**Solar toy fighter jet kit: product brief**

**What and who**
- A kit for children from eight years: a short, chubby, twin-finned toy fighter jet that rolls along the ground in sunlight. It does not fly.
- Sold through toy and science-gift shops. The child should build the working drive as well as the outside.

**Volume and cost**
- 100,000 kits a year.
- A cheap product: cost decides between designs that work equally well.

**Who makes it**
- We are a toy maker with our own moulding hall, toolroom, printing, packing and assembly benches. Suppliers cover pressed and turned metal, wire goods, springs, castings, rubber, labels, card, motors and electronics.

**Targets**
- Power: sunlight only, no battery. Rated 1.5 V and 0.09 W in full sun.
- Speed: at least 0.15 m/s on a smooth table in full sun. It must still roll in half of full sun.
- Aiming: the child can tilt the panel at least 20 degrees in any direction, and it stays there.
- Size: within 110 x 110 x 95 mm, with the panel at any angle.
- Mass: no more than 55 g built.
- Ground: passes over 1 mm bumps, as on tiles or smooth paving.

**Building it**
- No tools, screws or liquid glue.
- No push by the child above 50 N.
- The toy cannot be wired to run backwards.
- Turning the panel, or pulling it off, must not break a wire.

**Use**
- Handled roughly, pushed along by hand, and leaned on.
- Left behind sunny windows, up to 60 °C.
- Must pass EN 71 and ASTM F963 for its age group.

---

**What sunlight has to do**

1. **Load cases.** The toy comes to about 47 g, so it weighs 0.46 N. I allow 5% of that as rolling drag: 0.023 N at a 10 mm wheel radius is 0.23 mN m at the axle. The larger loads come from the child: pushes of up to 50 N in assembly, a hand leaning on a wheel, and pulls on the panel.

2. **The supply.** A bought epoxy panel of 37 x 30 mm with three cells gives an estimated 1.5 V and 60 mA, which is 0.09 W. It feeds a 6 x 12 mm coreless motor taking about 50 mA. There is no switch, as shade stops the toy.

**Turning a weak, fast motor into a push**

3. **Three spur stages, 49:1.** The motor gives about 0.03 mN m at 10,000 rpm.
   - The train is 28/8 x 28/8 x 32/8 = 49. At 65% efficiency the axle gets 0.03 x 49 x 0.65 = 0.95 mN m.
   - Speed is 10,000 / 49 = 204 rpm, or 0.21 m/s on 20 mm wheels.
   - Two stages of 14:1 would give about 0.03 x 14 x 0.75 = 0.3 mN m in full sun, which leaves no margin when the light halves.
   - A 49:1 worm at perhaps 35% gives 0.5 mN m, and it locks when a child pushes the toy.

4. **Teeth that can be moulded.** Module 0.4 leaves 0.69 mm between the idler pinion's root and its bore. Module 0.3 would leave 0.37 mm, too thin to fill. The 8-tooth pinions are shifted by +0.4 to reduce undercut, and the wheels by -0.4 to keep the centre distance. Both idlers are the same piece, on 1 mm steel pins.

5. **An axle that survives a hand.** The middle of the tread lies 5 mm outside the bearing. With 30 N on one wheel, a 2 mm axle sees 150 N mm / 0.785 mm³ = 190 MPa, below the 300 MPa or so at which drawn C10C yields. A 1.5 mm axle would see 450 MPa and bend. The 2 mm steel axle runs in 2.2 mm plain acetal bores. A headed collar sets the gear's place, and collar and gear together take the end thrust.

**Aiming the panel without breaking its wires**

6. **A ball on a mast.** A panel fixed flat on the back catches 71% of the light when the sun stands at 45 degrees. Tilted by 26 degrees toward the sun, it catches about 95%. One hinge would aim in one plane only, and two hinges add pieces.
   - The 9 mm ball sits in a socket under the tray. The socket's mouth, 4.7 mm in radius and 2.8 mm below the centre, meets the 5.9 mm neck at about 26 degrees.
   - Two jaws squeeze the ball by 0.2 mm, an estimated 11 N a side. Friction is 2 x 11 N x 0.3 x 4.4 mm = 29 mN m against turning. It is least when the panel tips about the line through the jaws: there the lever is only about 1.2 mm, which gives 8 mN m. The tilted panel needs about 0.3 mN m.

7. **Protected leads.** The leads run in a groove in the back of the mast. A horn on the ball stops the turn at 100 degrees each way, so they cannot be wound up. The connector opens toward the ball, so pulling off the tray draws the plug. Inside, the leads make one and three quarter turns round a bollard on the gear case, so that a pull does not reach the motor. The plug is keyed and fixes the direction of travel.

**A jet that opens like a box**

8. **Upper and lower shells.** With left and right halves, each wing would be a slot 28 mm deep along the draw, and the seam would cross the cockpit. With upper and lower shells the wings lie flat, and the drive drops into saddles.
   - The seam rises from the nose, steps up to run under the wings, and drops to the tailplanes. Both shells then need no slides.
   - The steps stand 0.2 mm clear, so the shells close on their level faces.
   - Five 2.2 mm pegs hold them together.

9. **Stance.** The rear axle lies 10 mm behind the mast and the nose wheel 25.2 mm ahead of it. The panel's weight therefore falls between the wheels and still loads the driven pair. The nose fork clears the floor by 1.4 mm and the gear case by 2.0 mm.

10. **Fits on crush ribs.** Pegs and tabs stand clear in their holes and grip only on narrow ribs that crush. This lowers the force and forgives small changes in the mould. The mast adds two hooks, because the panel is pulled off through it.

11. **Trim that bends.** In ABS a missile, the weakest piece, would yield at about 5 N on its nose (5 x 16.4 / 1.93 = 42 MPa) and a fin at about 15 N on its tip (15 x 22.3 / 7.6 = 44 MPa in its two tabs). A leaning hand gives more, so fins and missile racks are moulded in TPU, a flexible elastomer.
   - Folded through a right angle, a missile bends round a mean radius of 16.4 / 1.57 = 10.4 mm. Its skin stretches by 1.35 / 10.4 = 13%, and by twice that, 26%, at the root. A fin stretches by 1.25 / 14.2 = 9%, and by about four times that, 35%, in its thinner tabs. TPU tears only beyond 300%.
   - On end ribs alone, a soft fin tab would shift in its slot and lose 0.08 of the 0.1 mm squeeze. Ribs on the tabs' faces therefore squeeze them by 0.2 mm across, about 9%. At an estimated 50 MPa this gives 9 N on each of a fin's four face ribs and 6 N on each of a rack's four. With friction of 0.3, a fin holds against 4 x 9 x 0.3 = 11 N and a rack against 4 x 6 x 0.3 = 7 N, at least 15 times the toy's weight. A harder pull draws them out whole, and the child pushes them back.

**Making it, 100,000 a year**

- **Moulded ABS:** both shells, pilot, mast, tray, nose leg and all wheels. ABS is tough enough for snaps. Shell walls are 1.4 mm, with draft along each draw. Only the pilot and the nose leg need a slide.
- **Moulded TPU, Shore 95 A:** fins and missile racks, so that they bend under the hand. One fin and one rack each serve both sides. The material may cost more than ABS.
- **Moulded polycarbonate:** the canopy, for clarity and toughness.
- **Moulded acetal:** gear case, lid and gears, because it slides well on steel. Gate stubs on the wheels sit in wells in the webs, off the running faces.
- **Headed wire, C10C steel:** the axle, knurled and nickel plated. Heading forms the collar without cutting.
- **Die-cut PET film:** the dark intake faces, self-adhesive and split at the seam.
- **Bought:** panel, motor with leads, JST SH connector pair and ISO 2338 pins.

**Building order**

1. The factory presses the pinion on the motor and the gear on the axle, and solders the socket to the panel.
2. Snap the nose wheel into its leg, then press the leg into the lower shell.
3. Push the motor into the gear case. Add pins, idlers and axle, and press on the lid.
4. Push on the rear wheels, wind the leads round the bollard, and lay the drive in its saddles.
5. Pass the plug up through the mast's seat and close the shells.
6. Pass the plug through the tray, connect it, and clip in the panel.
7. Slide the mast over the leads and press it home.
8. Add pilot and canopy, snap on the tray, then add fins, missile racks and film.

For service, the tray pulls off and the plug draws out. The mast's hooks are not meant to be released, and the plug cannot pass the 2.2 mm groove, so the drive is not easily reached again.

**Check against the brief**

- Sunlight only, 1.5 V and 0.09 W: met on the panel's estimated rating; to be tested.
- 0.15 m/s: 0.21 m/s calculated; to be tested.
- Half sun: stall torque falls from about 1.25 to 0.6 mN m, against 0.23 needed; to be tested.
- Tilt of 20 degrees: met with the panel within about 45 degrees of straight ahead, about 26 in any direction; turned further, the horn meets the pad sooner. Holding: about 8 mN m on the weakest axis against 0.3; to be tested for wear.
- Size: met, within 110 x 110 x 95 mm. Length is 95 mm and span 100 mm. The highest tray corner is at 62 + 25.9 sin 26.6° + 9.3 cos 26.6° = 82 mm.
- Mass: met on an estimate of 47 g against 55 g; to be weighed.
- 1 mm bumps: the clearance is enough, 1.4 mm at the lowest place. Climbing is to be tested: from rest, a square edge under the rear wheels needs about 0.34 N x 4.4 mm = 1.5 mN m, more than the 1.25 mN m that the drive gives at stall, so the toy relies on its run-up and misses this from rest. The ratio must rise above 1.5 / 1.25 x 49 = 59, and the treads need more grip.
- No tools, screws or liquid glue: met.
- Drive built by the child: met, in steps 3 and 4; the factory presses only the pinion and the axle gear.
- Pushes under 50 N: an estimated 30 to 45 N for the motor and 20 to 40 N for a rear wheel; to be tested. Closing the shells at once points to a miss: five pegs crush about 5 x 4 x 2.4 = 48 mm of rib, a wheel only 3 x 1.8 = 5.4 mm. The pegs' ribs must be cut down, and the pushes for lid, mast, pilot, canopy and nose leg worked out.
- Wiring direction: met by the keyed plug.
- Wires safe when the panel is turned or pulled: stop and plug provided; to be tested.
- Rough handling: by calculation, a hand leaning on the trim bends it without tearing, as it stretches by up to 35% and TPU bears 300%. How fully it springs back, and how well its tabs keep their grip, is to be tested. The rest is to be tested too, once the stress in the mast's grooved neck under a hand on the panel is worked out.
- 60 °C: to be tested, mainly for press fits and ball jaws that relax.
- EN 71 and ASTM F963: to be tested.
- Cost: not costed; pieces, moulds and packing have to be priced before release.

**Trade-offs, some still open**

- The drive has no clutch. Pushed at 0.5 m/s, the toy spins its motor at about 23,000 rpm. Whether it bears that is open: the supplier must state its top speed, and if that is lower, a slip clutch must be added.
- Hard ABS wheels grip less than rubber tyres, but save two pieces, unless the bumps call for tyres.
- The toy cannot steer, and will run off a table. The fall stays open: the buyer has to be asked whether a printed warning will do.

design.py (build123d, millimetres) builds the pieces and their assembly, and ends with product, the parts list, where each made piece names the folder of its shop programs. Its other words: bodies: what moves as one, the first standing still; joins: how the copies of a body hold; joints: a tree, each at 0 in the pose drawn; holds_by: the pair that keeps a setting, or hand, or load; stops: copies that meet at the end of a range; couples: gears, screws, belts and cables; rolls: how it runs on the floor; cables: drawn only; order: each copy with the way it comes from, and how far; show: about six seconds of the product at work; along: threaded on before the wire is fixed; yearly: how many are made in a year; spec: the ratings, loads, sizes and flows of such a product; turn: leaves its place by turning; drives: what moves each axis. Part 1 of 2:

FILE: design.py
"""Solar fighter jet kit: two moulded shells on three wheels, driven by a panel on a ball joint.

The nose points to -x, the left wing to -y, and the mast stands on the z axis.
"""
import functools
import math
from bisect import bisect
from itertools import accumulate

from build123d import *


WALL = 1.4  # shells
DRAFT = 1
RIB_DRAFT = 0.6
RIB = 1.0  # at its tip
CRUSH, CRUSH_W, PLAY = 0.2, 0.25, 0.2  # pegs and tabs stand clear in their holes, and grip on narrow ribs that they crush by CRUSH across
KNURL_BITE, PINION_CRUSH, MOTOR_CRUSH, WHEEL_CRUSH = 0.08, 0.08, 0.07, 0.14  # across: in the axle gear, and of the ribs on motor shaft, can and axle
SLIP, WHEEL_GRIP, MOTOR_GRIP = 0.1, 1.8, 5.5  # what a thumb pushes home slides in its bore, and grips on three ribs of this length
LEAD_IN = 0.3
PAST = 1  # a lofted half runs this far past its seam, and is trimmed
FAR = 70

# The seam rises from the nose, steps up behind the intakes, runs under the wings and drops to the tailplanes
NOSE_X, NOSE_Z, SEAM_RISE = -48.5, 19.7, 0.16
STEP_X, SEAM_Z = -16.9, 33.3
DROP_X, TAIL_Z = 22.3, 26.6
STEP_LEAN, STEP_GAP = 0.4, 0.2  # both steps stand clear, so that the shells close on their level faces

# Fuselage rows: x, half width, crown, fullness (2 is an ellipse)
BACK = [(NOSE_X, 0.7, 20.6, 2.1), (-48, 1.7, 22.6, 2.1), (-46.5, 3.6, 25.8, 2.1), (-44, 5.8, 28.8, 2.1), (-40, 8.2, 31.4, 2.2),
        (-34, 10.5, 34.4, 2.3), (-27, 12.2, 37.9, 2.5), (-20, 13.4, 41.1, 2.7), (-13, 14.6, 43.7, 2.7), (-6, 15.9, 45.3, 2.7),
        (2, 17.2, 45.9, 2.7), (9, 17, 45.5, 2.8), (15, 15, 43.8, 2.8), (20, 11.4, 40.9, 2.8), (24, 7.8, 37.2, 2.7), (28.5, 4, 32, 2.5)]
BACK_BASE = 28  # the hump's widest line, under the deck
BELLY = [(NOSE_X, 0.7, 19.1, 2), (-48, 1.7, 18.2, 2), (-46.5, 3.6, 16.6, 2), (-44, 5.8, 14.8, 2), (-40, 8.2, 12.8, 2.1),
         (-34, 10.5, 10.9, 2.3), (-27, 12.2, 9.5, 2.5), (-20, 13.4, 8.2, 2.7), (-14, 14.4, 6.8, 2.8), (-9, 15.3, 6.5, 2.9), (-4, 16.2, 6.5, 2.9)]

# Hull under the deck, with the intake pods. Rows: x, keel, width and height of the rounded bilge
POD_HALF = 22.1
HULL = [(-25, 9, 1, 1), (-13, 6.5, 1, 1), (-7, 5.1, 1.4, 1.5), (0, 3.3, 4.2, 4.5), (8, 2.1, 9, 8), (14, 2.7, 11.5, 12),
        (20, 5.6, 13, 15), (28, 12.3, 14.5, 14), (35, 19.2, 16, 7.5), (40.5, 24.6, 16, 2.4)]
INTAKE_X, INTAKE_TOP, INTAKE_RAKE = -19.5, 35.2, 19  # the face is upright above the seam and raked below it
TUNNEL = [(15.4, 0), (15.2, 7), (14.5, 14), (13.2, 18.3)]  # inner wall of a pod: y, z
TUNNEL_END = -9.5
DECK_Z, DECK_BROW_X, DECK_BREAK_X = 35.8, -14, 21
TAIL_X, TAIL_TOP = 43.6, 27.7
DECK_EDGE = 0.5

# Wing-root fairing. Rows: x, half width, depth below the seam, height above it
FAIRING_Y = 20.5
FAIRING = [(-17.4, 0.7, 1.2, 0.6), (-16, 1.8, 3.2, 1.4), (-14, 2.8, 5.6, 2), (-11, 3.6, 7.7, 2.3), (-7, 4.1, 8.9, 2.4), (-2, 4.3, 9.3, 2.2),
           (8, 3.6, 8.5, 1.8), (15, 2.3, 6, 1.2), (19, 1, 3, 0.8)]

# Wings and tailplanes in plan: x, y
WING = [(-14, 17), (14.8, 50.4), (26.2, 45.6), (19.8, 17)]
WING_ROOT, WING_FLAT, WING_DROOP = 21, 23, 0.8
WING_UNDER = [(25, 31), (51, 32)]  # lower edge of the skirt: y, z
WING_CORNER, WING_EDGE, SKIRT_EDGE = 1.6, 1.1, 0.5
TAILPLANE = [(19.5, 18), (39.2, 36), (46.8, 36), (42.4, 18)]
TAILPLANE_UP, TAILPLANE_DOWN, TAILPLANE_CORNER, TAILPLANE_EDGE = 1.6, 0.5, 2.5, 0.5
HULL_GAP = 0.2

# Engine nacelles, turned about a line on the tail seam: x, radius
NACELLE_Y = 8
NACELLE = [(12, 9.6), (22, 10.2), (30, 9.2), (35, 7.4), (38.5, 5.6)]
NOZZLE_X, NOZZLE_R, NOZZLE_DEPTH = 44.4, 4.2, 3

# Fins
FIN_Y, FIN_Z, FIN_TE_X = 19.4, 35.7, 37.7
FIN_ROOT, FIN_TIP, FIN_HEIGHT, FIN_T, FIN_EDGE = 16.3, 8, 22.3, 2.5, 0.8
ROD_D, ROD_LENGTH, ROD_OVERHANG = 2.9, 13.7, 0.3
TAB_X, TAB_PITCH, TAB_LENGTH, TAB_T, TAB_DEPTH = -7.6, 7, 5.7, 2, 5  # two tabs, from the trailing edge
PEDESTAL_T, PEDESTAL_FLARE, PEDESTAL_FOOT_X = 4.2, 3, 43.2
PEDESTAL_CORE_X, PEDESTAL_CORE, PEDESTAL_CORE_TOP = 38.7, 1.8, 30.6

# Missile racks
RACK_X, RACK_Y, RACK_Z, MISSILE_PITCH = 4.2, 31.5, 25.8, 7.4
MISSILE_D, MISSILE_NOSE, MISSILE_TAIL, WARHEAD_D, WARHEAD_LENGTH = 2.7, -20.1, 3.7, 3.1, 4.5  # from the middle of the rack's tab
VANE_T, CANARD_X, CANARD_LENGTH, CANARD_TIP, CANARD_SPAN = 1.1, -13.4, 3.4, 0.5, 2.8
TAIL_VANE_LENGTH, TAIL_VANE_SPAN = 3.6, 3.5
STRUT_L, STRUT_T, STRUT_H, STRUT_SWEEP = 6.8, 2.6, 4.2, 33
RACK_TAB_L, RACK_TAB_T, RACK_TAB_H, RACK_RIB_PITCH = 5.4, 1.8, 3.7, 0.8
PYLON_L, PYLON_W, PYLON_R, PYLON_END_X, PYLON_LOW, PYLON_CORNER = 7.8, 4, 1.2, 15.6, 25.7, 1.2

# Cockpit and canopy. Rows as for the fuselage
SILL_X, SILL_Z, SILL_RISE = -35.3, 32, 0.47
CANOPY = [(-35.15, 4.4, 34.8, 2.3), (-34.8, 5, 38, 2.3), (-33.9, 5.8, 42.4, 2.3), (-32, 6.7, 47, 2.3), (-29, 7.4, 50.9, 2.3), (-25, 7.9, 52.6, 2.3),
          (-21, 8.1, 52.5, 2.3), (-17, 7.8, 51.3, 2.4), (-13, 6.8, 49.5, 2.4), (-10, 5.1, 47.7, 2.3), (-8.2, 3.2, 46.4, 2.2), (-7.3, 1.2, 45.7, 2.1)]
CANOPY_WALL = 1.2
CANOPY_PEGS, CANOPY_PEG_D, CANOPY_PEG_LENGTH = (-33.3, -10.8), 1.6, 2.8  # x
TUB_X, TUB_LENGTH, TUB_W, TUB_R, TUB_FLOOR = -21.4, 14.4, 11.6, 2.5, 31.8
DASH_X, DASH_LENGTH, DASH_TOP, DASH_W = -30.4, 3.2, 37.3, 9
HEADREST_X, HEADREST_T, HEADREST_W, HEADREST_TOP = -13.2, 1.5, 5.6, 46

# Pilot, from the tub's floor
PILOT_X, HELMET_Z, HELMET_R = -20.6, 12.1, 5.7
EAR, EAR_R, EAR_HALF, EAR_DOME = (-0.2, 10.7), 4.4, 6.1, 1.3
VISOR, VISOR_R, BROW_Z, BROW_R = (-2.7, 12.1), 4.2, 14.2, 4.9
CREST_HALF, CREST_RISE = 1.7, 0.35
MASK, MASK_R = (-5.5, 8.3), 2.3
TORSO_R, COLLAR_R, COLLAR_Z = 5, 4, 7.5
SHOULDER_Z, SHOULDER_R, SHOULDER_HALF, SHOULDER_DOME = 3.6, 2.6, 5.6, 1.4
PILOT_POST_D, PILOT_POST_H, PILOT_FLAT, PILOT_CORE = 5.6, 3.2, 2.4, 15.6

# Mast and ball joint
MAST_SEAT_Z, MAST_D, MAST_CONE_Z, NECK_Z, NECK_D = 44, 9.4, 50.6, 54.6, 5.9
MAST_GAP = 0.25
SPIGOT_D, SPIGOT_LENGTH, SPIGOT_FLAT, SPIGOT_CRUSH = 7, 4.5, 3, 0.14  # the groove splits it, and it springs
SEAT_DEPTH, HOOK_W, HOOK_T, HOOK_BARB, HOOK_HEAD, HOOK_GAP = 9, 3, 1.1, 0.35, 1.6, 0.1  # two hooks on the spigot catch under its seat
BALL_Z, BALL_D, BALL_TOP, BALL_GRIP = 62, 9, 3.7, 0.2  # the ball is drawn relaxed; the jaws squeeze it by BALL_GRIP
BALL_BACK, BALL_WEB = 4.2, 1.5  # the groove's lips are cut back; the ball springs about the web in front of the groove
HORN_W, HORN_R, HORN_TOP, TURN_STOP = 3, 4, 4.5, 100  # a horn on the ball meets the socket's pad this many degrees each way
GROOVE_W, GROOVE_BACK = 2.2, 1.9  # for the leads
TRAY_POSE = (-3.5, 1, -3.5)

# Tray and panel, from the ball's centre
TRAY_L, TRAY_W, TRAY_H, TRAY_Z, TRAY_WALL, TRAY_R = 40, 33, 4.2, 5.1, 1.3, 0.9
SOCKET_D, SOCKET_RIM, NOTCH_W, NOTCH_H = 13.6, -2.8, 2, 3.2
THROAT_R, MOUTH_R, SOCKET_BORE, JAW_W, GUIDE_W, GUIDE_GAP = 4.2, 4.7, 11.5, 4, 4.4, 0.05
PAD_R, PAD_LOW = 4.7, 1.8
CLIP_W, CLIP_RISE, CLIP_R, CLIP_BARB, SLIT_PITCH, SLIT_W, SLIT_DEPTH = 7.5, 1.9, 1.1, 0.5, 12.5, 1.2, 2.5
PANEL_L, PANEL_W, PANEL_Z, BOARD_T, DOME_H, DOME_INSET = 37, 30, 8.2, 1.2, 1.4, 0.7
DOME = [(0, 0), (0.5, 0.5), (0.85, 1.6), (1, 3.4)]  # share of the height, and how far in from the edge
LEDGE_X, LEDGE_REACH, WINDOW_W, WINDOW_L, BARB_GAP = 12, 3, 1.4, 18, 0.15

# Connector on the panel's back: JST SH, two poles at 1 mm, side entry
HEADER_X, HEADER_L, HEADER_W, HEADER_H, POLE_PITCH = -8, 4.25, 4, 2.9, 1  # HEADER_X: its mouth, which faces the ball
PLUG_L, PLUG_OUT, PLUG_W, PLUG_H, PLUG_NOSE_H, PLUG_KEY, PLUG_GRIP = 5, 2, 3, 2.8, 1.7, 0.3, 0.04
WELL_GAP, WELL_WALL = 0.5, 1.1  # its pocket in the tray's floor

# Intake faces: black film, parted on the seam so that each half lies flat on its own shell
FILM_T, FILM_Y, FILM_W, FILM_TAPER, FILM_UP, FILM_DOWN, FILM_R = 0.2, 17.5, 7.4, 1.6, 8.2, 10.8, 0.9

# Undercarriage
NOSE_WHEEL_X, NOSE_WHEEL_D, NOSE_WHEEL_W, STUB_D, STUB_LENGTH = -25.2, 9.2, 2.8, 1.9, 1.3
LEG_W, LEG_HALF, CHEEK_T, PIVOT_D = 6.4, 3.2, 1.6, 2.2
LEG_TOP, LEG_BRIDGE, LEG_RIB_PITCH = 19.5, 3.4, 4.4
SHANK_L, SHANK_Z = 7.6, 10.6  # the shank is oblong, and enters its bay only with the wheel in line
BAY_GAP, RAMP_W, RAMP_DEPTH, STUB_EDGE = 0.1, 2, 1.1, 0.1  # the cheeks spread for the wheel before the leg goes in; the bay then holds them shut
AXLE_X, WHEEL_D, WHEEL_W, TRACK_HALF = 10, 20, 3, 15.5
WHEEL_WEB, HUB_D, HUB_LENGTH, WHEEL_GAP, WHEEL_SIDE_GAP = 1.2, 4.4, 5.6, 0.6, 0.9
AXLE_D, AXLE_LENGTH, KNURL_LENGTH, AXLE_PLAY = 2, 29, 4, 0.2  # the wheels' knurls are AXLE_D over their crests, and pass gear and bearings
GEAR_SEAT_D, GEAR_SEAT_L, AXLE_COLLAR_D, AXLE_COLLAR_T = 2.2, 4.6, 3.2, 0.8  # the gear's knurl over its crests, and the collar that the gear stops on
AXLE_Z = WHEEL_D / 2

# Pegs between the shells
SHELL_PEGS = [(-40, 0), (-11.2, -9.8), (-11.2, 9.8), (27, -NACELLE_Y), (27, NACELLE_Y)]
PEG_ROOFS = [29.4, 38.4, 38.4, 34.6, 34.6]  # their sockets are cored up to the skin
PEG_D, PEG_LENGTH, POST_D, PEG_BOSS_D = 2.2, 3, 2.9, 4.4

# Gear train, 49 : 1
MODULE = 0.4  # at module 0.3 the pinions' walls are too thin to fill
PRESSURE_ANGLE, SHIFT, BACKLASH, PINION_TIP_CUT = 20, 0.4, 0.08, 0.1
PINION_TEETH, IDLER_TEETH, AXLE_TEETH = 8, 28, 32
TRAIN_ANGLE = 132  # the shafts lie on one line that rises forward from the axle
GEAR_W, IDLER_PINION_W, IDLER_HUB, IDLER_HUB_D, MOTOR_PINION_W, AXLE_HUB_D = 1.5, 2.5, 0.3, 3.4, 2.6, 3.8
PIN_D, PIN_LENGTH, PIN_FLOAT, RUNNING, END_PLAY = 1, 10, 0.2, 0.15, 0.15  # ISO 2338 dowel pins
GATE_R, GATE_WELL_D, GATE_WELL_DEPTH = 3.1, 1.8, 0.5  # each wheel is gated in a well in its web, off the faces that run
THRUST_D, THRUST_FLAT = 3.6, 1.15
AXLE_RISE = 0.05  # the toy's weight moves the axle toward the second idler; the last mesh is wider by this

# Gear case, about the axle, with z toward the left wheel
CASE_WALL, CASE_FLOOR, CASE_TOP = 1, -1.2, 5.7
CASE_CORNERS = [(0, 0, 8), (-1.5, 17.8, 3.4), (-15, 16.6, 4.6), (-14.2, 2.8, 3.4)]  # x, y, radius
CASE_PEGS, CASE_PEG_D, CASE_PEG_LENGTH, CASE_BOSS_D = [(-1.2, 18.1), (-14.5, 2.5)], 2, 3, 4.2
BEARING_D, BEARING_END, PIN_BOSS_D, SLEEVE_END, PINION_PASS_D = 4.4, 9, 3, -11, 4.5
BEARING_LENGTH, MOTOR_GUIDE, SLEEVE_SLIT, CAN_STOP = 3, 6, 1.2, 1.1
BOLLARD_AT, BOLLARD_D, BOLLARD_BORE, BOLLARD_END = (-7, 17), 3.8, 1.8, -9  # the leads are wound round it, so that no pull reaches the motor
SADDLE_GAP, HOLD_X, HOLD_LENGTH = 0.1, 8.4, 5
SUMP_X, SUMP_LENGTH = 9.8, 14.4  # window in the keel for the round foot of the case

# Coreless motor 6 x 12
MOTOR_D, MOTOR_L, MOTOR_SHAFT_D, MOTOR_SHAFT_OUT, MOTOR_NOSE_D, MOTOR_TAG_PITCH, MOTOR_TAG = 6, 12, 0.8, 4, 2.2, 2.4, 0.6
LEAD_D, WRAP, WRAP_PITCH = 0.6, 630, 1.4  # 32 AWG; degrees round the bollard
BOW = [((-3.5, 0, 33.2), (-1, 0, 0), (0, 1, 0)), ((-8, 3.5, 35), (0, 1, 0.5), (0.3, -0.4, 1)),  # the leads' slack: place, heading, and the side of the red one
       ((-5, 8.5, 37), (1, 0.3, 0), (0, 0.6, 1)), ((0.2, 6.5, 33), (0.2, -0.5, -1), (0, 1, -0.4))]

KINK_Z = NOSE_Z + (INTAKE_X - NOSE_X) * SEAM_RISE
LAST_MESH, MESH = MODULE * (PINION_TEETH + AXLE_TEETH) / 2 + AXLE_RISE, MODULE * (PINION_TEETH + IDLER_TEETH) / 2
SECOND_AT, FIRST_AT, MOTOR_AT = [(d * math.cos(math.radians(TRAIN_ANGLE)), d * math.sin(math.radians(TRAIN_ANGLE))) for d in (LAST_MESH, LAST_MESH + MESH, LAST_MESH + 2 * MESH)]
IDLER_LENGTH = IDLER_HUB + GEAR_W + IDLER_PINION_W
FIRST_Z, SECOND_Z = CASE_FLOOR + END_PLAY, CASE_TOP - END_PLAY - IDLER_LENGTH
CASE_BACK, LID_FACE, MOTOR_FACE = CASE_FLOOR - 1.2, CASE_TOP + 1.2, CASE_FLOOR - 1
CASE_Y = -(CASE_BACK + LID_FACE) / 2
CASE_HEIGHT = max(y + r for x, y, r in CASE_CORNERS)
PIN_Z = (CASE_FLOOR + CASE_TOP - PIN_LENGTH) / 2
SLEEVE_D = MOTOR_D + 2.6
BARB_Z = PANEL_Z + BOARD_T + BARB_GAP
THROAT_Z = -math.sqrt((BALL_D - BALL_GRIP) ** 2 / 4 - THROAT_R ** 2)
MOTOR_PINION_Z = CASE_FLOOR + 0.2
AXLE_GEAR_Z, COLLAR_TOP = CASE_TOP - END_PLAY, CASE_FLOOR + END_PLAY + AXLE_COLLAR_T
LOW = (Align.CENTER, Align.CENTER, Align.MIN)
HIGH = (Align.CENTER, Align.CENTER, Align.MAX)


def tan(degrees):
    return math.tan(math.radians(degrees))


def nose_seam(x):
    return NOSE_Z + (x - NOSE_X) * SEAM_RISE


def seam(x):
    return nose_seam(x) if x < STEP_X else SEAM_Z if x < DROP_X else TAIL_Z


def sill(x):
    return SILL_Z + (x - SILL_X) * SILL_RISE


# ---------------------------------------------------------------- lofts and plain forms

def even(rows, count):
    """Rows at even steps, on curves that pass through the given ones and never overshoot them."""
    steps = [math.hypot(b[0] - a[0], max(abs(b[1] - a[1]), abs(b[2] - a[2]))) for a, b in zip(rows, rows[1:])]
    rates = [[(v - u) / h for u, v in zip(a, b)] for a, b, h in zip(rows, rows[1:], steps)]
    slopes = [rates[0], *([2 * p * q / (p + q) if p * q > 0 else 0 for p, q in zip(a, b)] for a, b in zip(rates, rates[1:])), rates[-1]]
    out = []
    for i in range(count):
        s, k = i * sum(steps) / (count - 1), 0
        while k < len(steps) - 1 and s > steps[k]:
            s, k = s - steps[k], k + 1
        t, h = s / steps[k], steps[k]
        out.append([(1 + 2 * t) * (1 - t) ** 2 * a + t * (1 - t) ** 2 * h * p + t * t * (3 - 2 * t) * b + t * t * (t - 1) * h * q
                    for a, b, p, q in zip(rows[k], rows[k + 1], slopes[k], slopes[k + 1])])
    return out


def inset(fine, x, column, wall, way):
    """The line that lies one wall inside a column of the rows, at x."""
    return way * min(way * r[column] - math.sqrt(wall ** 2 - (r[0] - x) ** 2) for r in fine if abs(r[0] - x) < wall)


def arch(x, half, crown, n, base):
    """A half section across X, 2 x half wide at base and closed at crown, with draft."""
    way, high = math.copysign(1, crown - base), abs(crown - base) + PAST
    lean = min(tan(1.5 * DRAFT) * high, half / 4)
    wide = half / (1 - (PAST / high) ** n) ** (1 / n) + lean * PAST / high
    turns = [k * math.pi / 400 for k in range(401)]
    rise = [math.sin(t) ** (2 / n) if 0 < k < 400 else 0 for k, t in enumerate(turns)]
    fine = [Vector(x, (wide - lean * r) * math.copysign(abs(math.cos(t)) ** (2 / n), math.cos(t)), base + way * (high * r - PAST)) for t, r in zip(turns, rise)]
    run = [0, *accumulate((b - a).length for a, b in zip(fine, fine[1:]))]
    spots = [(bisect(run, s := run[-1] * k / 12) - 1, s) for k in range(1, 12)]
    points = [fine[0], *(fine[i] + (fine[i + 1] - fine[i]) * ((s - run[i]) / (run[i + 1] - run[i])) for i, s in spots), fine[-1]]
    ways = [Vector(0, -lean, turn * way * high).normalized() * (run[-1] / 12) for turn in (1, -1)]
    return Wire([Edge.make_spline(points, ways, parameters=list(range(13)), scale=False), Edge.make_line(points[-1], points[0])])


def half_body(rows, base, wall=0, count=26):
    """A smooth half body that stands on, or hangs from, the line base(x); with a wall, the room inside it."""
    if wall:
        fine, way = even(rows, 600), math.copysign(1, rows[0][2] - base(rows[0][0]))
        inner = [(r[0], inset(fine, r[0], 1, wall, 1), inset(fine, r[0], 2, wall, way), r[3]) for r in fine[::4] if rows[0][0] + wall < r[0] < rows[-1][0] - wall]
        rows = [r for r in inner if r[1] > 0.7 and way * (r[2] - base(r[0])) > 0.6]
        rows = rows[:-3:5] + rows[-1:]
    return Solid.make_loft([arch(*r, base(r[0])) for r in even(rows, count)])


def trough(x, keel, wide, high, wall):
    """A section of the hull: drafted sides, elliptic bilges and a flat keel."""
    side = lambda z: POD_HALF - wall - (SEAM_Z - z) * tan(RIB_DRAFT)
    top, chine, corner, foot = (side(DECK_Z), DECK_Z), (side(keel + high), keel + high), (side(keel), keel), (side(keel) - wide, keel)
    edges = []
    for s in (1, -1):
        a, b, c, d = [(x, s * y, z) for y, z in (top, chine, corner, foot)[::s]]
        edges += [Edge.make_line(a, b), Edge.make_bezier(b, c, d, weights=[1, math.sqrt(0.5), 1])] if s > 0 else [Edge.make_bezier(a, b, c, weights=[1, math.sqrt(0.5), 1]), Edge.make_line(c, d)]
        edges.append(Edge.make_line(d, (x, -d[1], d[2])))
    return Wire(edges)


def side_prism(points, half=FAR):
    """An outline in x and z, drawn across the aircraft."""
    with BuildPart() as prism:
        with BuildSketch(Plane.XZ):
            Polygon(*points, align=None)
        extrude(amount=half, both=True)
    return prism.part


def front_prism(points, start=-FAR, end=FAR):
    """Half an outline in y and z, mirrored and drawn along the aircraft."""
    with BuildPart() as prism:
        with BuildSketch(Plane.YZ.offset(start)):
            Polygon(*points, *[(-y, z) for y, z in points[::-1]], align=None)
        extrude(amount=end - start, dir=(1, 0, 0))
    return prism.part


def drafted(length, width, z0, z1, at=(0, 0), radius=0, draft=DRAFT):
    """A block with these sizes at z0 that narrows toward z1; a negative draft widens it."""
    less = abs(z1 - z0) * tan(draft)
    with BuildPart() as block:
        for z, d in ((z0, 0), (z1, less)):
            with BuildSketch(Plane(origin=(*at, z))):
                if radius:
                    RectangleRounded(length - 2 * d, width - 2 * d, radius - d)
                else:
                    Rectangle(length - 2 * d, width - 2 * d)
        loft(ruled=True)
    return block.part


def turned(profile, at=(0, 0)):
    """A solid of revolution about an upright axis, from its points (radius, z)."""
    with BuildPart() as solid:
        with BuildSketch(Plane(origin=(*at, 0), x_dir=(1, 0, 0), z_dir=(0, -1, 0))):
            Polygon((0, profile[0][1]), *profile, (0, profile[-1][1]), align=None)
        revolve(axis=Axis((*at, 0), (0, 0, 1)))
    return solid.part


def post(d, z0, z1, at=(0, 0), draft=DRAFT):
    """A round post of diameter d at its tip z0, which thickens toward its root z1."""
    return turned([(d / 2, z0), (d / 2 + abs(z1 - z0) * tan(draft), z1)], at)


def peg(d, root, tip, at=(0, 0)):
    """A straight peg with a lead-in."""
    lead = min(LEAD_IN, d / 8)
    return turned([(d / 2, root), (d / 2, tip - math.copysign(lead, tip - root)), (d / 2 - lead, tip)], at)


def seat(d, mouth, floor, at=(0, 0), lead=LEAD_IN / 2):
    """A straight hole with a lead-in, as a cutter that stands a little out of its mouth."""
    way = math.copysign(1, floor - mouth)
    return turned([(d / 2 + lead + 0.1, mouth - way * 0.1), (d / 2, mouth + way * lead), (d / 2, floor)], at)


def ribbed_seat(d, mouth, floor, at=(0, 0), roof=None, crush=CRUSH, play=PLAY, ribs=4, width=CRUSH_W):
    """A hole for a peg of diameter d, with crush ribs and a lead-in; it may be cored on from its floor to roof."""
    way, crest, wide = math.copysign(1, floor - mouth), (d - crush) / 2, (d + play) / 2
    with BuildPart() as hole:
        with BuildSketch(Plane(origin=(*at, mouth - way * 0.1))):
            Circle(wide)
            with PolarLocations(d / 2, ribs, 45):
                Rectangle(d / 2, width, mode=Mode.SUBTRACT)
            Circle(crest)
        extrude(amount=floor - mouth + way * 0.1)
        add(turned([(wide + 0.75 * play, mouth - way * 0.1), (crest - 0.05, mouth + way * 1.75 * play)], at))
        if roof:
            add(turned([(crest - 0.03, floor - way * 0.1), (crest - 0.03 - abs(roof - floor) * tan(DRAFT), roof)], at))
    return hole.part


def crush_ribs(length, height, gap, width=CRUSH_W):
    """Two ribs, each with a lead-in, on the ends of a tab that is length along x, stands height on z = 0, and has this gap at each end."""
    end, crest = length / 2, length / 2 + gap + CRUSH / 2
    with BuildPart() as ribs:
        with BuildSketch(Plane.XZ):
            Polygon((end - 0.5, 0), (crest, 0), (crest, height - 1.1), (end - 0.1, height - 0.35), (end - 0.5, height - 0.35), align=None)
            mirror(about=Plane.YZ)
        extrude(amount=width / 2, both=True)
    return ribs.part


def relieved_seat(d, mouth, grip, floor, at=(0, 0)):
    """A hole that tapers from a wide mouth down to grip, and is straight from there to floor."""
    way = math.copysign(1, floor - mouth)
    return turned([(d / 2 + 0.1 + abs(grip - mouth) * tan(DRAFT), mouth), (d / 2 + 0.1, grip - way * LEAD_IN), (d / 2, grip), (d / 2, floor)], at)


def hand_seat(d, crush, grip, mouth, floor, at=(0, 0)):
    """A hole in which a shaft of diameter d slides, with three crush ribs that run from its floor for the length grip."""
    way = math.copysign(1, floor - mouth)
    start, crest, wide = floor - way * grip, (d - crush) / 2, (d + SLIP) / 2
    with BuildPart() as ribs:
        with BuildSketch(Plane(origin=(*at, floor))):
            with PolarLocations(d / 2, 3, 30):
                Rectangle(d / 2, CRUSH_W)
        extrude(amount=start - floor)
        add(turned([(wide + 0.05, start), (crest, start + way * 2 * LEAD_IN), (crest, floor)], at), mode=Mode.SUBTRACT)
    return seat(d + SLIP, mouth, floor, at, LEAD_IN) - ribs.part


def pair(right):
    return [right, right.mirror(Plane.XZ)]


def under_seam(gap=0):
    """All that lies below the seam between the shells; with a gap, both steps are drawn in by it."""
    front, rear = STEP_X + gap, DROP_X - gap
    return side_prism([(-FAR, -FAR), (FAR, -FAR), (FAR, TAIL_Z), (rear + STEP_LEAN, TAIL_Z), (rear, SEAM_Z),
                       (front + STEP_LEAN, SEAM_Z), (front, nose_seam(front)), (-FAR, nose_seam(-FAR))])


def over_sill(wall=0):
    """The notch in the fuselage that the canopy stands in."""
    drop, x = wall * math.hypot(1, SILL_RISE), SILL_X - wall
    return side_prism([(x, sill(x) - drop), (0, sill(0) - drop), (0, FAR), (x - (FAR - SILL_Z) * tan(3), FAR)])


# ---------------------------------------------------------------- upper shell

def back(wall=0):
    return half_body(BACK, lambda x: min(nose_seam(x), BACK_BASE), wall, 34)


def deck(wall=0):
    """Intake tops, the flat between the wings and the slope to the tail."""
    fall = (DECK_Z - TAIL_TOP) / (TAIL_X - DECK_BREAK_X)
    front, end, foot = INTAKE_X + wall, TAIL_X - 4 * wall, KINK_Z - 4
    front_at = lambda z: front + (z - KINK_Z) * tan(DRAFT)
    half_at = lambda z: POD_HALF - wall - (z - KINK_Z) * tan(RIB_DRAFT)
    with BuildPart() as block:
        add(side_prism([(front_at(foot), foot), (end + 0.2, foot), (end, DECK_Z - wall - (end - DECK_BREAK_X) * fall), (DECK_BREAK_X, DECK_Z - wall),
                        (DECK_BROW_X, DECK_Z - wall), (front_at(INTAKE_TOP), INTAKE_TOP - wall)]))
        add(front_prism([(half_at(0), 0), (half_at(FAR), FAR)]), mode=Mode.INTERSECT)
        if not wall:
            fillet([e for e in block.edges() if e.center().Z > foot + 1 and (abs(e.center().Y) > 1 or not DECK_BROW_X - 1 < e.center().X < DECK_BREAK_X + 1)], DECK_EDGE)
    return block.part


def nacelle(wall=0):
    """The right engine, with its nozzle; with a wall, the room inside it."""
    rows = [(x, r - 1.1 * wall) for x, r in NACELLE]
    tail = [(NOZZLE_X - NOZZLE_DEPTH - wall, NOZZLE_R + 0.5 - wall)] if wall else [(rows[-1][0] + 0.4, NOZZLE_R + 1), (NOZZLE_X, NOZZLE_R)]
    with BuildPart() as engine:
        with BuildSketch(Plane(origin=(0, NACELLE_Y, TAIL_Z), x_dir=(1, 0, 0), z_dir=(0, -1, 0))):
            with BuildLine():
                Spline(*rows)
                Polyline(rows[-1], *tail, (tail[-1][0], 0), (rows[0][0], 0), rows[0])
            make_face()
        revolve(axis=Axis((0, NACELLE_Y, TAIL_Z), (1, 0, 0)))
    return engine.part


def jet_pipe(wall=0):
    """The hollow in the end of the right nozzle."""
    r = NOZZLE_R - 1.1 + wall
    return turned([(r - 0.5, NOZZLE_X - NOZZLE_DEPTH - wall), (r, NOZZLE_X - NOZZLE_DEPTH + 0.2), (r, NOZZLE_X + 1)]).moved(Location((0, NACELLE_Y, TAIL_Z), (0, 90, 0)))


def fairing(up, wall=0):
    """The upper or lower half of the right wing-root fairing."""
    rows = [(x, half, SEAM_Z + height, 3.2) if up else (x, half, SEAM_Z - depth, 2) for x, half, depth, height in FAIRING]
    return half_body(rows, lambda x: SEAM_Z, wall, 16).moved(Location((0, FAIRING_Y, 0)))


def over_wing(wall=0):
    """All that lies above the right wing's drooping top."""
    tip = WING[1][1]
    with BuildPart() as air:
        with BuildSketch(Plane.YZ):
            with BuildLine():
                droop = TangentArc((WING_FLAT, DECK_Z - wall), (tip + 1, DECK_Z - wall - WING_DROOP), tangent=(1, 0))
                Polyline(droop @ 1, (tip + 1, FAR), (0, FAR), (0, DECK_Z - wall), droop @ 0)
            make_face()
        extrude(amount=FAR, both=True)
    return air.part


def plan(points, corner, wall=0):
    """A wing's plan with its two tip corners rounded."""
    with BuildSketch() as outline:
        Polygon(*points[::-1], align=None)
        if wall:
            offset(amount=-wall, kind=Kind.INTERSECTION)
        fillet(outline.vertices().sort_by(Axis.Y)[-2:], max(corner - wall, 0.5))
    return outline.sketch


def wing_hollow(wall):
    with BuildPart() as hollow:
        extrude(plan(WING, WING_CORNER, wall).moved(Location((0, 0, SEAM_Z - 4))), amount=7, taper=DRAFT)
        add(over_wing(wall), mode=Mode.SUBTRACT)
        split(bisect_by=Plane.XZ.offset(WALL - wall - WING_UNDER[0][0] + 0.05), keep=Keep.BOTTOM)
    return hollow.part


def pylon_blade(start, root):
    """The plate behind the right rack, with its lower rear corner rounded."""
    with BuildPart() as blade:
        add(drafted(PYLON_END_X - start, RIB + 0.2, PYLON_LOW, root, ((PYLON_END_X + start) / 2, RACK_Y), draft=-DRAFT))
        fillet(blade.edges().filter_by(Axis.Y).group_by(Axis.Z)[0].sort_by(Axis.X)[-1], PYLON_CORNER)
    return blade.part


def wing():
    """The right wing: a skin with a skirt all round, and the pylon under it."""
    outline = plan(WING, WING_CORNER).moved(Location((0, 0, SEAM_Z)))
    (y0, z0), (y1, z1) = WING_UNDER
    under = Plane(origin=(0, y0, z0), x_dir=(1, 0, 0), z_dir=(0, z0 - z1, y1 - y0))
    outboard = lambda face: [e for e in face.edges() if e.center().Y > WING[0][1] + 1]
    with BuildPart() as skirt:
        extrude(outline, amount=4, dir=(0, 0, -1))
        split(bisect_by=under)
        fillet(outboard(skirt.faces().sort_by(Axis.Z)[0]), SKIRT_EDGE)
        split(bisect_by=Plane.XZ.offset(-y0), keep=Keep.BOTTOM)
    with BuildPart() as panel:
        extrude(outline, amount=4, taper=3)
        add(over_wing(), mode=Mode.SUBTRACT)
        fillet([e for e in panel.edges() if e.bounding_box().min.Z > SEAM_Z + 1 and e.center().Y > WING[0][1] + 1 and e.bounding_box().size.Y > 0.1], WING_EDGE)
        split(bisect_by=Plane.XZ.offset(-WING_ROOT), keep=Keep.BOTTOM)
        add(skirt.part)
        add(wing_hollow(WALL), mode=Mode.SUBTRACT)
        root, foot = DECK_Z - 1, RACK_Z + STRUT_H
        add(drafted(PYLON_L, PYLON_W, foot, root, (RACK_X, RACK_Y), PYLON_R, -DRAFT))
        start = RACK_X + PYLON_L / 2 + 0.3
        add(pylon_blade(start, root))
        add(drafted(2, RIB, foot + 0.5, root, (start, RACK_Y), draft=-RIB_DRAFT))
        add(drafted(RACK_TAB_L + PLAY, RACK_TAB_T + PLAY / 2, foot, SEAM_Z + 0.6, (RACK_X, RACK_Y), draft=RIB_DRAFT), mode=Mode.SUBTRACT)
    return panel.part


def tailplane():
    with BuildPart() as plate:
        extrude(plan(TAILPLANE, TAILPLANE_CORNER).moved(Location((0, 0, TAIL_Z - TAILPLANE_DOWN))), amount=TAILPLANE_DOWN + TAILPLANE_UP)
        fillet([e for e in plate.edges() if e.bounding_box().size.Z < 0.01 and e.center().Y > TAILPLANE[0][1] + 1], TAILPLANE_EDGE)
        split(bisect_by=Plane.XZ.offset(-POD_HALF + WALL / 2), keep=Keep.BOTTOM)
        with Locations((0, 0, TAIL_Z)):
            Box(2 * FAR, 2 * (POD_HALF + HULL_GAP), 5, align=HIGH, mode=Mode.SUBTRACT)
    return plate.part


def pedestal():
    """The wedge that the right fin stands on."""
    with BuildPart() as wedge:
        add(drafted(FAR, PEDESTAL_T, FIN_Z, TAIL_Z, (FIN_TE_X, FIN_Y), draft=-PEDESTAL_FLARE))
        add(side_prism([(DECK_BREAK_X - 1, TAIL_Z + 0.5), (PEDESTAL_FOOT_X, TAIL_Z + 0.5), (FIN_TE_X, FIN_Z), (FIN_TE_X, FAR), (DECK_BREAK_X - 1, FAR)]), mode=Mode.INTERSECT)
    return wedge.part


def fin_well(wall):
    """The block under the deck that the right fin's tabs go down into."""
    side = 1.5 * wall + PLAY
    return drafted(TAB_PITCH + TAB_LENGTH + side, TAB_T + side, FIN_Z - TAB_DEPTH - PLAY - 0.75 * wall, FIN_Z, (FIN_TE_X + TAB_X, FIN_Y), draft=-RIB_DRAFT)


def cockpit(wall=0):
    """The sill and the tub, with the pilot's post; with a wall, what they take from the room."""
    with BuildPart() as well:
        add(drafted(TUB_LENGTH + 2 * wall, TUB_W + 2 * wall, TUB_FLOOR - wall, sill(0), (TUB_X, 0), TUB_R + wall, -DRAFT))
        add(over_sill(wall))
        if wall:
            add(post(PILOT_POST_D - 2 * wall - 0.4, TUB_FLOOR + PILOT_POST_H - wall, TUB_FLOOR - 2, (PILOT_X, 0)), mode=Mode.SUBTRACT)
        else:
            add(keyed(peg(PILOT_POST_D, TUB_FLOOR - 1, TUB_FLOOR + PILOT_POST_H), PILOT_FLAT, TUB_FLOOR, DRAFT).moved(Location((PILOT_X, 0, 0))), mode=Mode.SUBTRACT)
    return well.part


def keyed(round_solid, flat, base=0, lean=0):
    """A round solid with a flat on its nose side, which clocks it; the flat may lean in from the height base."""
    return round_solid.split(Plane(origin=(-flat, 0, base), z_dir=(1, 0, -tan(lean))))


def mast_boss(wall):
    recess, foot = MAST_D / 2 + MAST_GAP + wall, MAST_SEAT_Z - SEAT_DEPTH + WALL - wall
    return turned([(SPIGOT_D / 2 + wall - 0.15, foot), (SPIGOT_D / 2 + wall, MAST_SEAT_Z - wall), (recess, MAST_SEAT_Z - wall), (recess + 0.2, NECK_Z)])


def mast_seat():
    """Ribbed and keyed for the spigot; below that it opens toward the rim that the hooks catch under."""
    waist, rim = MAST_SEAT_Z - SPIGOT_LENGTH, MAST_SEAT_Z - SEAT_DEPTH
    with BuildPart() as bore:
        add(keyed(ribbed_seat(SPIGOT_D, MAST_SEAT_Z, waist, crush=SPIGOT_CRUSH, width=2 * CRUSH_W), SPIGOT_FLAT + PLAY / 4, waist, -RIB_DRAFT))
        add(post(SPIGOT_D + PLAY, waist, rim - 1, draft=RIB_DRAFT))
    return bore.part


def upper_room(wall):
    with BuildPart() as room:
        add(back(wall))
        add(deck(wall))
        for engine in pair(nacelle(wall)):
            add(engine)
        add(cockpit(wall), mode=Mode.SUBTRACT)
        add(mast_boss(wall), mode=Mode.SUBTRACT)
        add(pair(fin_well(wall)), mode=Mode.SUBTRACT)
        core = PEDESTAL_CORE + WALL - wall
        add(pair(drafted(core, core, PEDESTAL_CORE_TOP + (WALL - wall) / 2, TAIL_Z - 1, (PEDESTAL_CORE_X, FIN_Y), draft=-DRAFT)))
    return room.part


def dash():
    """The hood over the instruments."""
    with BuildPart() as hood:
        for x, w, top in ((DASH_X - DASH_LENGTH / 2, DASH_W - 3, sill(DASH_X) + 0.3), (DASH_X + DASH_LENGTH / 2, DASH_W, DASH_TOP)):
            with BuildSketch(Plane.YZ.offset(x)):
                with BuildLine():
                    arc = ThreePointArc((w / 2, sill(x) - 0.5), (0, top), (-w / 2, sill(x) - 0.5))
                    Line(arc @ 1, arc @ 0)
                make_face()
        loft(ruled=True)
    return hood.part


@functools.cache
def make_upper_shell():
    with BuildPart() as room:
        add(upper_room(WALL))
        add([post(PEG_BOSS_D, seam(x) - 2, NECK_Z, (x, y)) for x, y in SHELL_PEGS], mode=Mode.SUBTRACT)
        add([post(PEG_BOSS_D, sill(x) - CANOPY_PEG_LENGTH - 1.4, NECK_Z, (x, 0)) for x in CANOPY_PEGS], mode=Mode.SUBTRACT)
    with BuildPart() as shell:
        add(back())
        add(deck())
        for side in (*pair(nacelle()), *pair(pedestal())):
            add(side)
        add(pair(fairing(up=True)))
        add(under_seam() - drafted(TUB_LENGTH + 2 * WALL + 0.6, TUB_W + 2 * WALL + 0.6, TUB_FLOOR - 2, DECK_Z, (TUB_X, 0), TUB_R + WALL, 0), mode=Mode.SUBTRACT)
        add(pair(wing()))
        add(pair(tailplane()))
        add(room.part, mode=Mode.SUBTRACT)
        add(pair(jet_pipe()), mode=Mode.SUBTRACT)
        # cockpit
        add(cockpit(), mode=Mode.SUBTRACT)
        add(dash())
        add(drafted(HEADREST_T, HEADREST_W, HEADREST_TOP, sill(HEADREST_X) - 0.8, (HEADREST_X, 0), 0.6, -DRAFT))
        for x in CANOPY_PEGS:
            add(ribbed_seat(CANOPY_PEG_D, sill(x) - 0.4, sill(x) - CANOPY_PEG_LENGTH - 0.3, (x, 0)), mode=Mode.SUBTRACT)
            add(post(CANOPY_PEG_D + 2.5 * PLAY, sill(x) - 0.4, sill(x) + 0.6, (x, 0)), mode=Mode.SUBTRACT)
        # seats of mast, fins and lower shell
        add(post(MAST_D + 2 * MAST_GAP, MAST_SEAT_Z, NECK_Z), mode=Mode.SUBTRACT)
        add(mast_seat(), mode=Mode.SUBTRACT)
        add([drafted(TAB_LENGTH + PLAY / 2, TAB_T + PLAY / 4, FIN_Z - TAB_DEPTH - PLAY, FIN_Z + 0.1, (FIN_TE_X + TAB_X + i * TAB_PITCH / 2, j * FIN_Y), draft=-RIB_DRAFT)
             for i in (-1, 1) for j in (-1, 1)], mode=Mode.SUBTRACT)
        for (x, y), roof in zip(SHELL_PEGS, PEG_ROOFS):
            mouth = seam(x + POST_D / 2)  # a level mouth, where the seam slopes too
            add(ribbed_seat(PEG_D, mouth, seam(x) + PEG_LENGTH + 0.2, (x, y), roof), mode=Mode.SUBTRACT)
            add(post(PEG_D + 2.5 * PLAY, mouth - 0.05, mouth - 1, (x, y)), mode=Mode.SUBTRACT)
        # cross of ribs that the gear case bears on, and that carries the toy's weight to the axle
        for length, width, x in ((HOLD_LENGTH, RIB, HOLD_X - 1), (RIB, LID_FACE - CASE_BACK - 1, HOLD_X)):
            add(drafted(length, width, AXLE_Z + CASE_HEIGHT + SADDLE_GAP, MAST_SEAT_Z + 0.4, (x, CASE_Y), draft=-RIB_DRAFT))
    return shell.part


# ---------------------------------------------------------------- lower shell

def hull(wall=0):
    """Pods and after body, less the tunnel between the pods that the belly lies in."""
    fine = even(HULL, 600)
    rows = even(HULL, 22)
    if wall:
        rows = [(x, inset(fine, x, 1, wall, -1), max(wide - wall, 0.4), max(high - wall, 0.4)) for x, _, wide, high in even(HULL[:-1] + [even(HULL, 60)[-4]], 22)]
    face_at = lambda z: INTAKE_X + (KINK_Z - z) * tan(INTAKE_RAKE) + 1.05 * wall
    with BuildPart() as pods:
        add(Solid.make_loft([trough(*r, wall) for r in rows]))
        add(side_prism([(-FAR, 0), (face_at(0), 0), (face_at(FAR), FAR), (-FAR, FAR)]), mode=Mode.SUBTRACT)
        if not wall:
            fillet([e for e in pods.faces().filter_by(GeomType.PLANE).sort_by(Axis.X)[0].edges() if e.center().Z < DECK_Z - 1], DECK_EDGE)
        add(front_prism([(y + wall, z + wall) for y, z in TUNNEL], end=TUNNEL_END + wall) - side_prism([(TUNNEL_END + wall, 0), (FAR, 0), (FAR, FAR), (TUNNEL_END + wall - FAR * tan(3), FAR)]), mode=Mode.SUBTRACT)
    return pods.part


def leg_bay(wall=0):
    """The pocket that the nose leg is pressed into; with a wall, its tower inside the shell."""
    return drafted(SHANK_L + 2 * (BAY_GAP + wall), 2 * (LEG_HALF + BAY_GAP + wall), LEG_TOP + wall, 0, (NOSE_WHEEL_X, 0), draft=-RIB_DRAFT)


def lower_room(wall):
    with BuildPart() as room:
        add(hull(wall))
        add(half_body(BELLY, nose_seam, wall, 22))
        add(pair(fairing(False, wall)))
        for engine in pair(after_nacelle(wall)):
            add(engine)
        add(leg_bay(wall), mode=Mode.SUBTRACT)
    return room.part


def after_nacelle(wall=0):
    return nacelle(wall).split(Plane.YZ.offset(NACELLE[2][0] - 2 - wall))


def saddle(d, at, y, horn, tail=0):
    """An upright rib with a half-round bed for a boss of the gear case; it may run on rearward by tail."""
    x, z = AXLE_X + at[0], AXLE_Z + at[1]
    r = d / 2 + SADDLE_GAP
    with BuildPart() as rib:
        add(drafted(2 * r + 2.4 + tail, RIB, z + horn, 0, (x + tail / 2, y), draft=-RIB_DRAFT))
        with BuildSketch(Plane(origin=(x, y, z), x_dir=(1, 0, 0), z_dir=(0, -1, 0))):
            Circle(r)
            Polygon((-r, 0), (r, 0), (r + 0.6, 5), (-r - 0.6, 5), align=None)
        extrude(amount=2, both=True, mode=Mode.SUBTRACT)
    return rib.part


@functools.cache
def make_lower_shell():
    with BuildPart() as room:
        add(lower_room(WALL))
        add([post(POST_D, seam(x) + 2, 0, (x, y), RIB_DRAFT) for x, y in SHELL_PEGS], mode=Mode.SUBTRACT)
        add([saddle(BEARING_D + 0.2, (0, 0), y, 1.5) for y in (-LID_FACE - RIB / 2 - 2 * SADDLE_GAP, -CASE_BACK + RIB / 2 + 2 * SADDLE_GAP)], mode=Mode.SUBTRACT)
        # the sleeve's saddle runs on past the bollard's end, and keeps the leads' turns on it
        add(saddle(SLEEVE_D, MOTOR_AT, SHELL_PEGS[2][1], 0.5, BOLLARD_AT[0] - MOTOR_AT[0] - BOLLARD_D / 2 - 1), mode=Mode.SUBTRACT)
        # this rib keeps the can in its sleeve by the rim alone, and stays under the leads however the can is turned
        behind_motor = (AXLE_X + MOTOR_AT[0] - MOTOR_D / 4, MOTOR_L - MOTOR_FACE + SADDLE_GAP + RIB / 2)
        add(drafted(1.5 * MOTOR_D, RIB, AXLE_Z + MOTOR_AT[1] - MOTOR_D / 2 + CAN_STOP, 0, behind_motor, draft=-RIB_DRAFT), mode=Mode.SUBTRACT)
    with BuildPart() as shell:
        add(hull())
        add(half_body(BELLY, nose_seam, count=22))
        add(pair(fairing(up=False)))
        for engine in pair(after_nacelle()):
            add(engine)
        add(under_seam(STEP_GAP), mode=Mode.INTERSECT)
        add(room.part, mode=Mode.SUBTRACT)
        add(pair(jet_pipe()), mode=Mode.SUBTRACT)
        add(leg_bay(), mode=Mode.SUBTRACT)
        add(pair(drafted(WHEEL_D + WHEEL_GAP, WHEEL_W + 2 * WHEEL_SIDE_GAP, AXLE_Z + 2, 0, (AXLE_X + WHEEL_GAP, TRACK_HALF - WHEEL_W / 2), 0.8, 0)), mode=Mode.SUBTRACT)
        add(drafted(SUMP_LENGTH, LID_FACE - CASE_BACK + 2 * SADDLE_GAP, AXLE_Z - 3, 0, (SUMP_X, CASE_Y), draft=0), mode=Mode.SUBTRACT)
        add([peg(PEG_D, seam(x) - 1, seam(x) + PEG_LENGTH, (x, y)) for x, y in SHELL_PEGS])
    return shell.part


# ---------------------------------------------------------------- what is plugged into the airframe

def make_fin():
    """Lies in the XY plane, with the foot of its trailing edge at the origin."""
    with BuildPart() as fin:
        with BuildSketch():
            Polygon((-FIN_ROOT, 0), (0, 0), (0, FIN_HEIGHT), (-FIN_TIP + 0.5, FIN_HEIGHT), align=None)
        extrude(amount=FIN_T / 2, both=True)
        fillet([e for e in fin.edges() if e.length > FIN_HEIGHT - 1], FIN_EDGE)
        with Locations(Location((ROD_OVERHANG - ROD_LENGTH / 2, FIN_HEIGHT, 0), (0, 90, 0))):
            Cylinder(ROD_D / 2, ROD_LENGTH)
        fillet(fin.faces().sort_by(Axis.X).filter_by(Axis.X)[0].edges(), ROD_D / 2 - 0.15)
        fillet(fin.faces().sort_by(Axis.X).filter_by(Axis.X)[-1].edges(), 0.25)
        with Locations(*[(TAB_X + s * TAB_PITCH / 2, -TAB_DEPTH / 2, 0) for s in (-1, 1)]):
            Box(TAB_LENGTH, TAB_DEPTH, TAB_T)
        chamfer([e for face in fin.faces().group_by(Axis.Y)[0] for e in face.edges()], LEAD_IN)
        with Locations(Location((TAB_X, 0, 0), (90, 0, 0))):
            add(crush_ribs(TAB_PITCH + TAB_LENGTH, TAB_DEPTH, PLAY / 4 + TAB_DEPTH / 2 * tan(RIB_DRAFT), 2 * CRUSH_W))
        # the tabs are soft, and are squeezed between their faces too
        with Locations(*[Location((TAB_X + s * TAB_PITCH / 2, 0, 0), (90, 0, 90)) for s in (-1, 1)]):
            add(crush_ribs(TAB_T, TAB_DEPTH, PLAY / 8 + TAB_DEPTH / 2 * tan(RIB_DRAFT), 2 * CRUSH_W))
    return fin.part


def missile():
    """One missile along x, with crossed canards and tail vanes."""
    r, head = MISSILE_D / 2, WARHEAD_D / 2
    with BuildPart() as body:
        with BuildSketch():
            with BuildLine():
                nose = RadiusArc((MISSILE_NOSE, 0), (MISSILE_NOSE + head + 0.1, head), head + 0.1)
                Polyline(nose @ 1, (MISSILE_NOSE + WARHEAD_LENGTH - 1, head), (MISSILE_NOSE + WARHEAD_LENGTH, r), (MISSILE_TAIL, r), (MISSILE_TAIL, 0), nose @ 0)
            make_face()
        revolve(axis=Axis.X)
        end = MISSILE_TAIL - 0.2
        for plane in (Plane.XY, Plane.XZ):
            with BuildSketch(plane):
                for x, root, tip, span in ((CANARD_X, CANARD_LENGTH, CANARD_TIP, CANARD_SPAN), (end, TAIL_VANE_LENGTH + 0.6, TAIL_VANE_LENGTH - 0.9, TAIL_VANE_SPAN)):
                    Polygon((x, -r / 2), (x, r / 2), (x - 0.1, span), (x - tip, span), (x - root, r / 2), (x - root, -r / 2), (x - tip, -span), (x - 0.1, -span), align=None)
            extrude(amount=VANE_T / 2, both=True)
    return body.part


def make_missile_rack():
    with BuildPart() as rack:
        with Locations((0, -MISSILE_PITCH / 2), (0, MISSILE_PITCH / 2)):
            add(missile())
        # bridge between the tails
        with Locations((-0.3, 0)):
            Box(2 * MISSILE_TAIL - 0.6, MISSILE_PITCH, VANE_T + 0.2)
        # swept strut, which bears on the pylon
        for z, sweep, less in ((0, STRUT_H * tan(STRUT_SWEEP), 0), (STRUT_H, 0, 2 * STRUT_H * tan(DRAFT))):
            with BuildSketch(Plane(origin=(-sweep / 2, 0, z))):
                RectangleRounded(STRUT_L + sweep - less, STRUT_T - less, 0.6)
        loft(ruled=True)
        add(drafted(RACK_TAB_L, RACK_TAB_T, STRUT_H, STRUT_H + RACK_TAB_H, draft=RIB_DRAFT))
        chamfer(rack.faces().sort_by(Axis.Z)[-1].edges(), LEAD_IN)
        with Locations(*[(0, s * RACK_RIB_PITCH / 2, STRUT_H) for s in (-1, 1)]):
            add(crush_ribs(RACK_TAB_L, RACK_TAB_H, PLAY / 2 - RACK_TAB_H / 2 * tan(RIB_DRAFT)))
        # the tab is soft, and is squeezed between its faces too
        with Locations(*[Location((s * RACK_TAB_L / 4, 0, STRUT_H), (0, 0, 90)) for s in (-1, 1)]):
            add(crush_ribs(RACK_TAB_T, RACK_TAB_H, PLAY / 4 - RACK_TAB_H / 2 * tan(RIB_DRAFT), 2 * CRUSH_W))
    return rack.part


def bubble(wall=0):
    return half_body(CANOPY, sill, wall, 30)


@functools.cache
def make_canopy():
    with BuildPart() as room:
        add(bubble(CANOPY_WALL))
        add([post(CANOPY_PEG_D + 0.1, sill(x) - 2, NECK_Z, (x, 0), RIB_DRAFT) for x in CANOPY_PEGS], mode=Mode.SUBTRACT)
    with BuildPart() as canopy:
        add(bubble())
        split(bisect_by=Plane(origin=(SILL_X, 0, SILL_Z), z_dir=(-SILL_RISE, 0, 1)))
        add(room.part, mode=Mode.SUBTRACT)
        add([peg(CANOPY_PEG_D, sill(x) + 0.8, sill(x) - CANOPY_PEG_LENGTH, (x, 0)) for x in CANOPY_PEGS])
    return canopy.part

def domed_disc(at, r, half, dome):
    """A drafted disc across the pilot, domed at both ends."""
    rim = r - (half - dome) * tan(4)
    with BuildPart() as disc:
        with BuildSketch(Plane.XY.offset(at[1]).shift_origin((at[0], 0, at[1]))):
            with BuildLine():
                cap = TangentArc((0, half), (rim, half - dome), tangent=(1, 0))
                Polyline(cap @ 1, (r, 0), (rim, dome - half))
                TangentArc((0, -half), (rim, dome - half), tangent=(1, 0))
                Line((0, -half), (0, half))
            make_face()
        revolve(axis=Axis((at[0], 0, at[1]), (0, 1, 0)))
    return disc.part


def pilot_core():
    """The hollow that keeps the helmet's wall even, and takes the post in the tub."""
    r, floor = (PILOT_POST_D - CRUSH) / 2 - 0.03, PILOT_POST_H + 0.1
    head = turned([(r, floor - 0.1), (r - 0.15, PILOT_CORE - 1.4), (r - 1.3, PILOT_CORE)])
    return keyed(ribbed_seat(PILOT_POST_D, 0, floor) + head, PILOT_FLAT + PLAY / 2, 0, DRAFT)


def make_pilot():
    with BuildPart() as brow:  # the helmet's peak over the visor
        with Locations((VISOR[0], 0, VISOR[1])):
            Sphere(BROW_R)
        add(front_prism([(HELMET_R, BROW_Z), (HELMET_R, FAR)], end=0), mode=Mode.INTERSECT)
    with BuildPart() as crest:  # the band over its crown
        with Locations((0, 0, HELMET_Z)):
            Sphere(HELMET_R + CREST_RISE)
        Box(FAR, 2 * CREST_HALF, FAR, mode=Mode.INTERSECT)
    with BuildPart() as pilot:
        add(turned([(TORSO_R, 0), (TORSO_R - 0.1, SHOULDER_Z + 1), (COLLAR_R, COLLAR_Z - 1), (COLLAR_R, HELMET_Z)]))
        add(domed_disc((0, SHOULDER_Z), SHOULDER_R, SHOULDER_HALF, SHOULDER_DOME))
        for (x, z), r in (((0, HELMET_Z), HELMET_R), (VISOR, VISOR_R), (MASK, MASK_R)):
            with Locations((x, 0, z)):
                Sphere(r)
        add(brow.part)
        add(crest.part)
        add(domed_disc(EAR, EAR_R, EAR_HALF, EAR_DOME))
        add(pilot_core(), mode=Mode.SUBTRACT)
    return pilot.part


def groove():
    """The way for the leads in the back of the mast; it goes deeper in the ball, whose sides spring."""
    front, rear = [GROOVE_W / 2 + s * BALL_D * tan(DRAFT) for s in (-1, 1)]
    centre, deep = BALL_Z - MAST_SEAT_Z, BALL_WEB - BALL_D / 2
    floor = [(-GROOVE_BACK, -FAR), (-GROOVE_BACK, centre + SOCKET_RIM - 0.4), (deep, centre - 1), (deep, centre + 1.8), (-GROOVE_BACK, centre + BALL_TOP), (-GROOVE_BACK, FAR)]
    with BuildPart() as way_down:
        with BuildSketch():
            Polygon((-BALL_D, -front), (BALL_D, -rear), (BALL_D, rear), (-BALL_D, front), align=None)
        extrude(amount=FAR, both=True)
        add(side_prism([(-FAR, -FAR), *floor, (-FAR, FAR)]), mode=Mode.SUBTRACT)
    return way_down.part


def horn():
    """The lug on the ball's brow that stops the panel's turn; it passes the socket's throat."""
    with BuildPart() as lug:
        with Locations((0, 0, BALL_Z - MAST_SEAT_Z)):
            Cylinder(HORN_R, HORN_TOP, align=LOW)
        with Locations((-GROOVE_BACK, 0)):
            Box(FAR, HORN_W, FAR, align=(Align.MAX, Align.CENTER, Align.CENTER), mode=Mode.INTERSECT)
    return lug.part


def hook():
    """The right one of the two spring hooks under the spigot."""
    outer, catch = SPIGOT_D / 2, -SEAT_DEPTH - HOOK_GAP
    barb, end = (SPIGOT_D + PLAY) / 2 + HOOK_BARB, catch - HOOK_HEAD
    with BuildPart() as arm:
        add(turned([(outer, 1 - SPIGOT_LENGTH), (outer, catch), (barb, catch), (barb, catch - 0.3), (outer - 0.2, end)]))
        with Locations((0, outer - HOOK_T)):
            Box(HOOK_W, FAR, FAR, align=(Align.CENTER, Align.MIN, Align.CENTER), mode=Mode.INTERSECT)
    return arm.part


def make_mast():
    """Stands on its shoulder at z = 0."""
    r, centre = BALL_D / 2, BALL_Z - MAST_SEAT_Z
    with BuildPart() as mast:
        with BuildSketch(Plane.XZ):
            with BuildLine():
                throat, crown = (NECK_D / 2, centre - math.sqrt(r * r - NECK_D ** 2 / 4)), (math.sqrt(r * r - BALL_TOP ** 2), centre + BALL_TOP)
                Polyline(crown, (0, crown[1]), (0, 0), (MAST_D / 2, 0), (MAST_D / 2, MAST_CONE_Z - MAST_SEAT_Z), (NECK_D / 2, NECK_Z - MAST_SEAT_Z), throat)
                ThreePointArc(throat, (r, centre), crown)
            make_face()
        revolve(axis=Axis.Z)
        with Locations((BALL_BACK + 1, 0, centre)):
            Box(2, BALL_D, BALL_D, mode=Mode.SUBTRACT)
        add(horn())
        add(keyed(peg(SPIGOT_D, 0, -SPIGOT_LENGTH), SPIGOT_FLAT))
        add(pair(hook()))
        add(groove(), mode=Mode.SUBTRACT)
    return mast.part


def clip():
    """The rear clip's head: a barb with a ramp, and a rounded top."""
    top, outer, tip = TRAY_Z + TRAY_H, TRAY_L / 2, PANEL_L / 2 - CLIP_BARB
    inner, crown = outer - TRAY_WALL + 0.03, top + CLIP_RISE
    with BuildPart() as head:
        add(side_prism([(outer, top), (outer - 0.1, crown - 0.4), (outer - 0.4, crown), (inner + 0.1, crown), (tip, BARB_Z + 0.5), (tip, BARB_Z), (inner, BARB_Z), (inner, top)]))
        with BuildSketch(Plane.YZ):
            RectangleRounded(CLIP_W, 2 * crown - 0.1, CLIP_R)
        extrude(amount=TRAY_L, mode=Mode.INTERSECT)
    return head.part


def clip_windows():
    """The holes in the tray's floor through which the barbs are formed; they are long, so that the end walls spring."""
    x = TRAY_L / 2 - TRAY_WALL - WINDOW_W / 2
    return [drafted(WINDOW_W, CLIP_W, BARB_Z, TRAY_Z - 1, (s * x, 0), draft=-RIB_DRAFT) + drafted(WINDOW_W + 0.1, WINDOW_L, TRAY_Z + TRAY_WALL + 0.1, TRAY_Z - 1, (s * x, 0), draft=-DRAFT) for s in (-1, 1)]
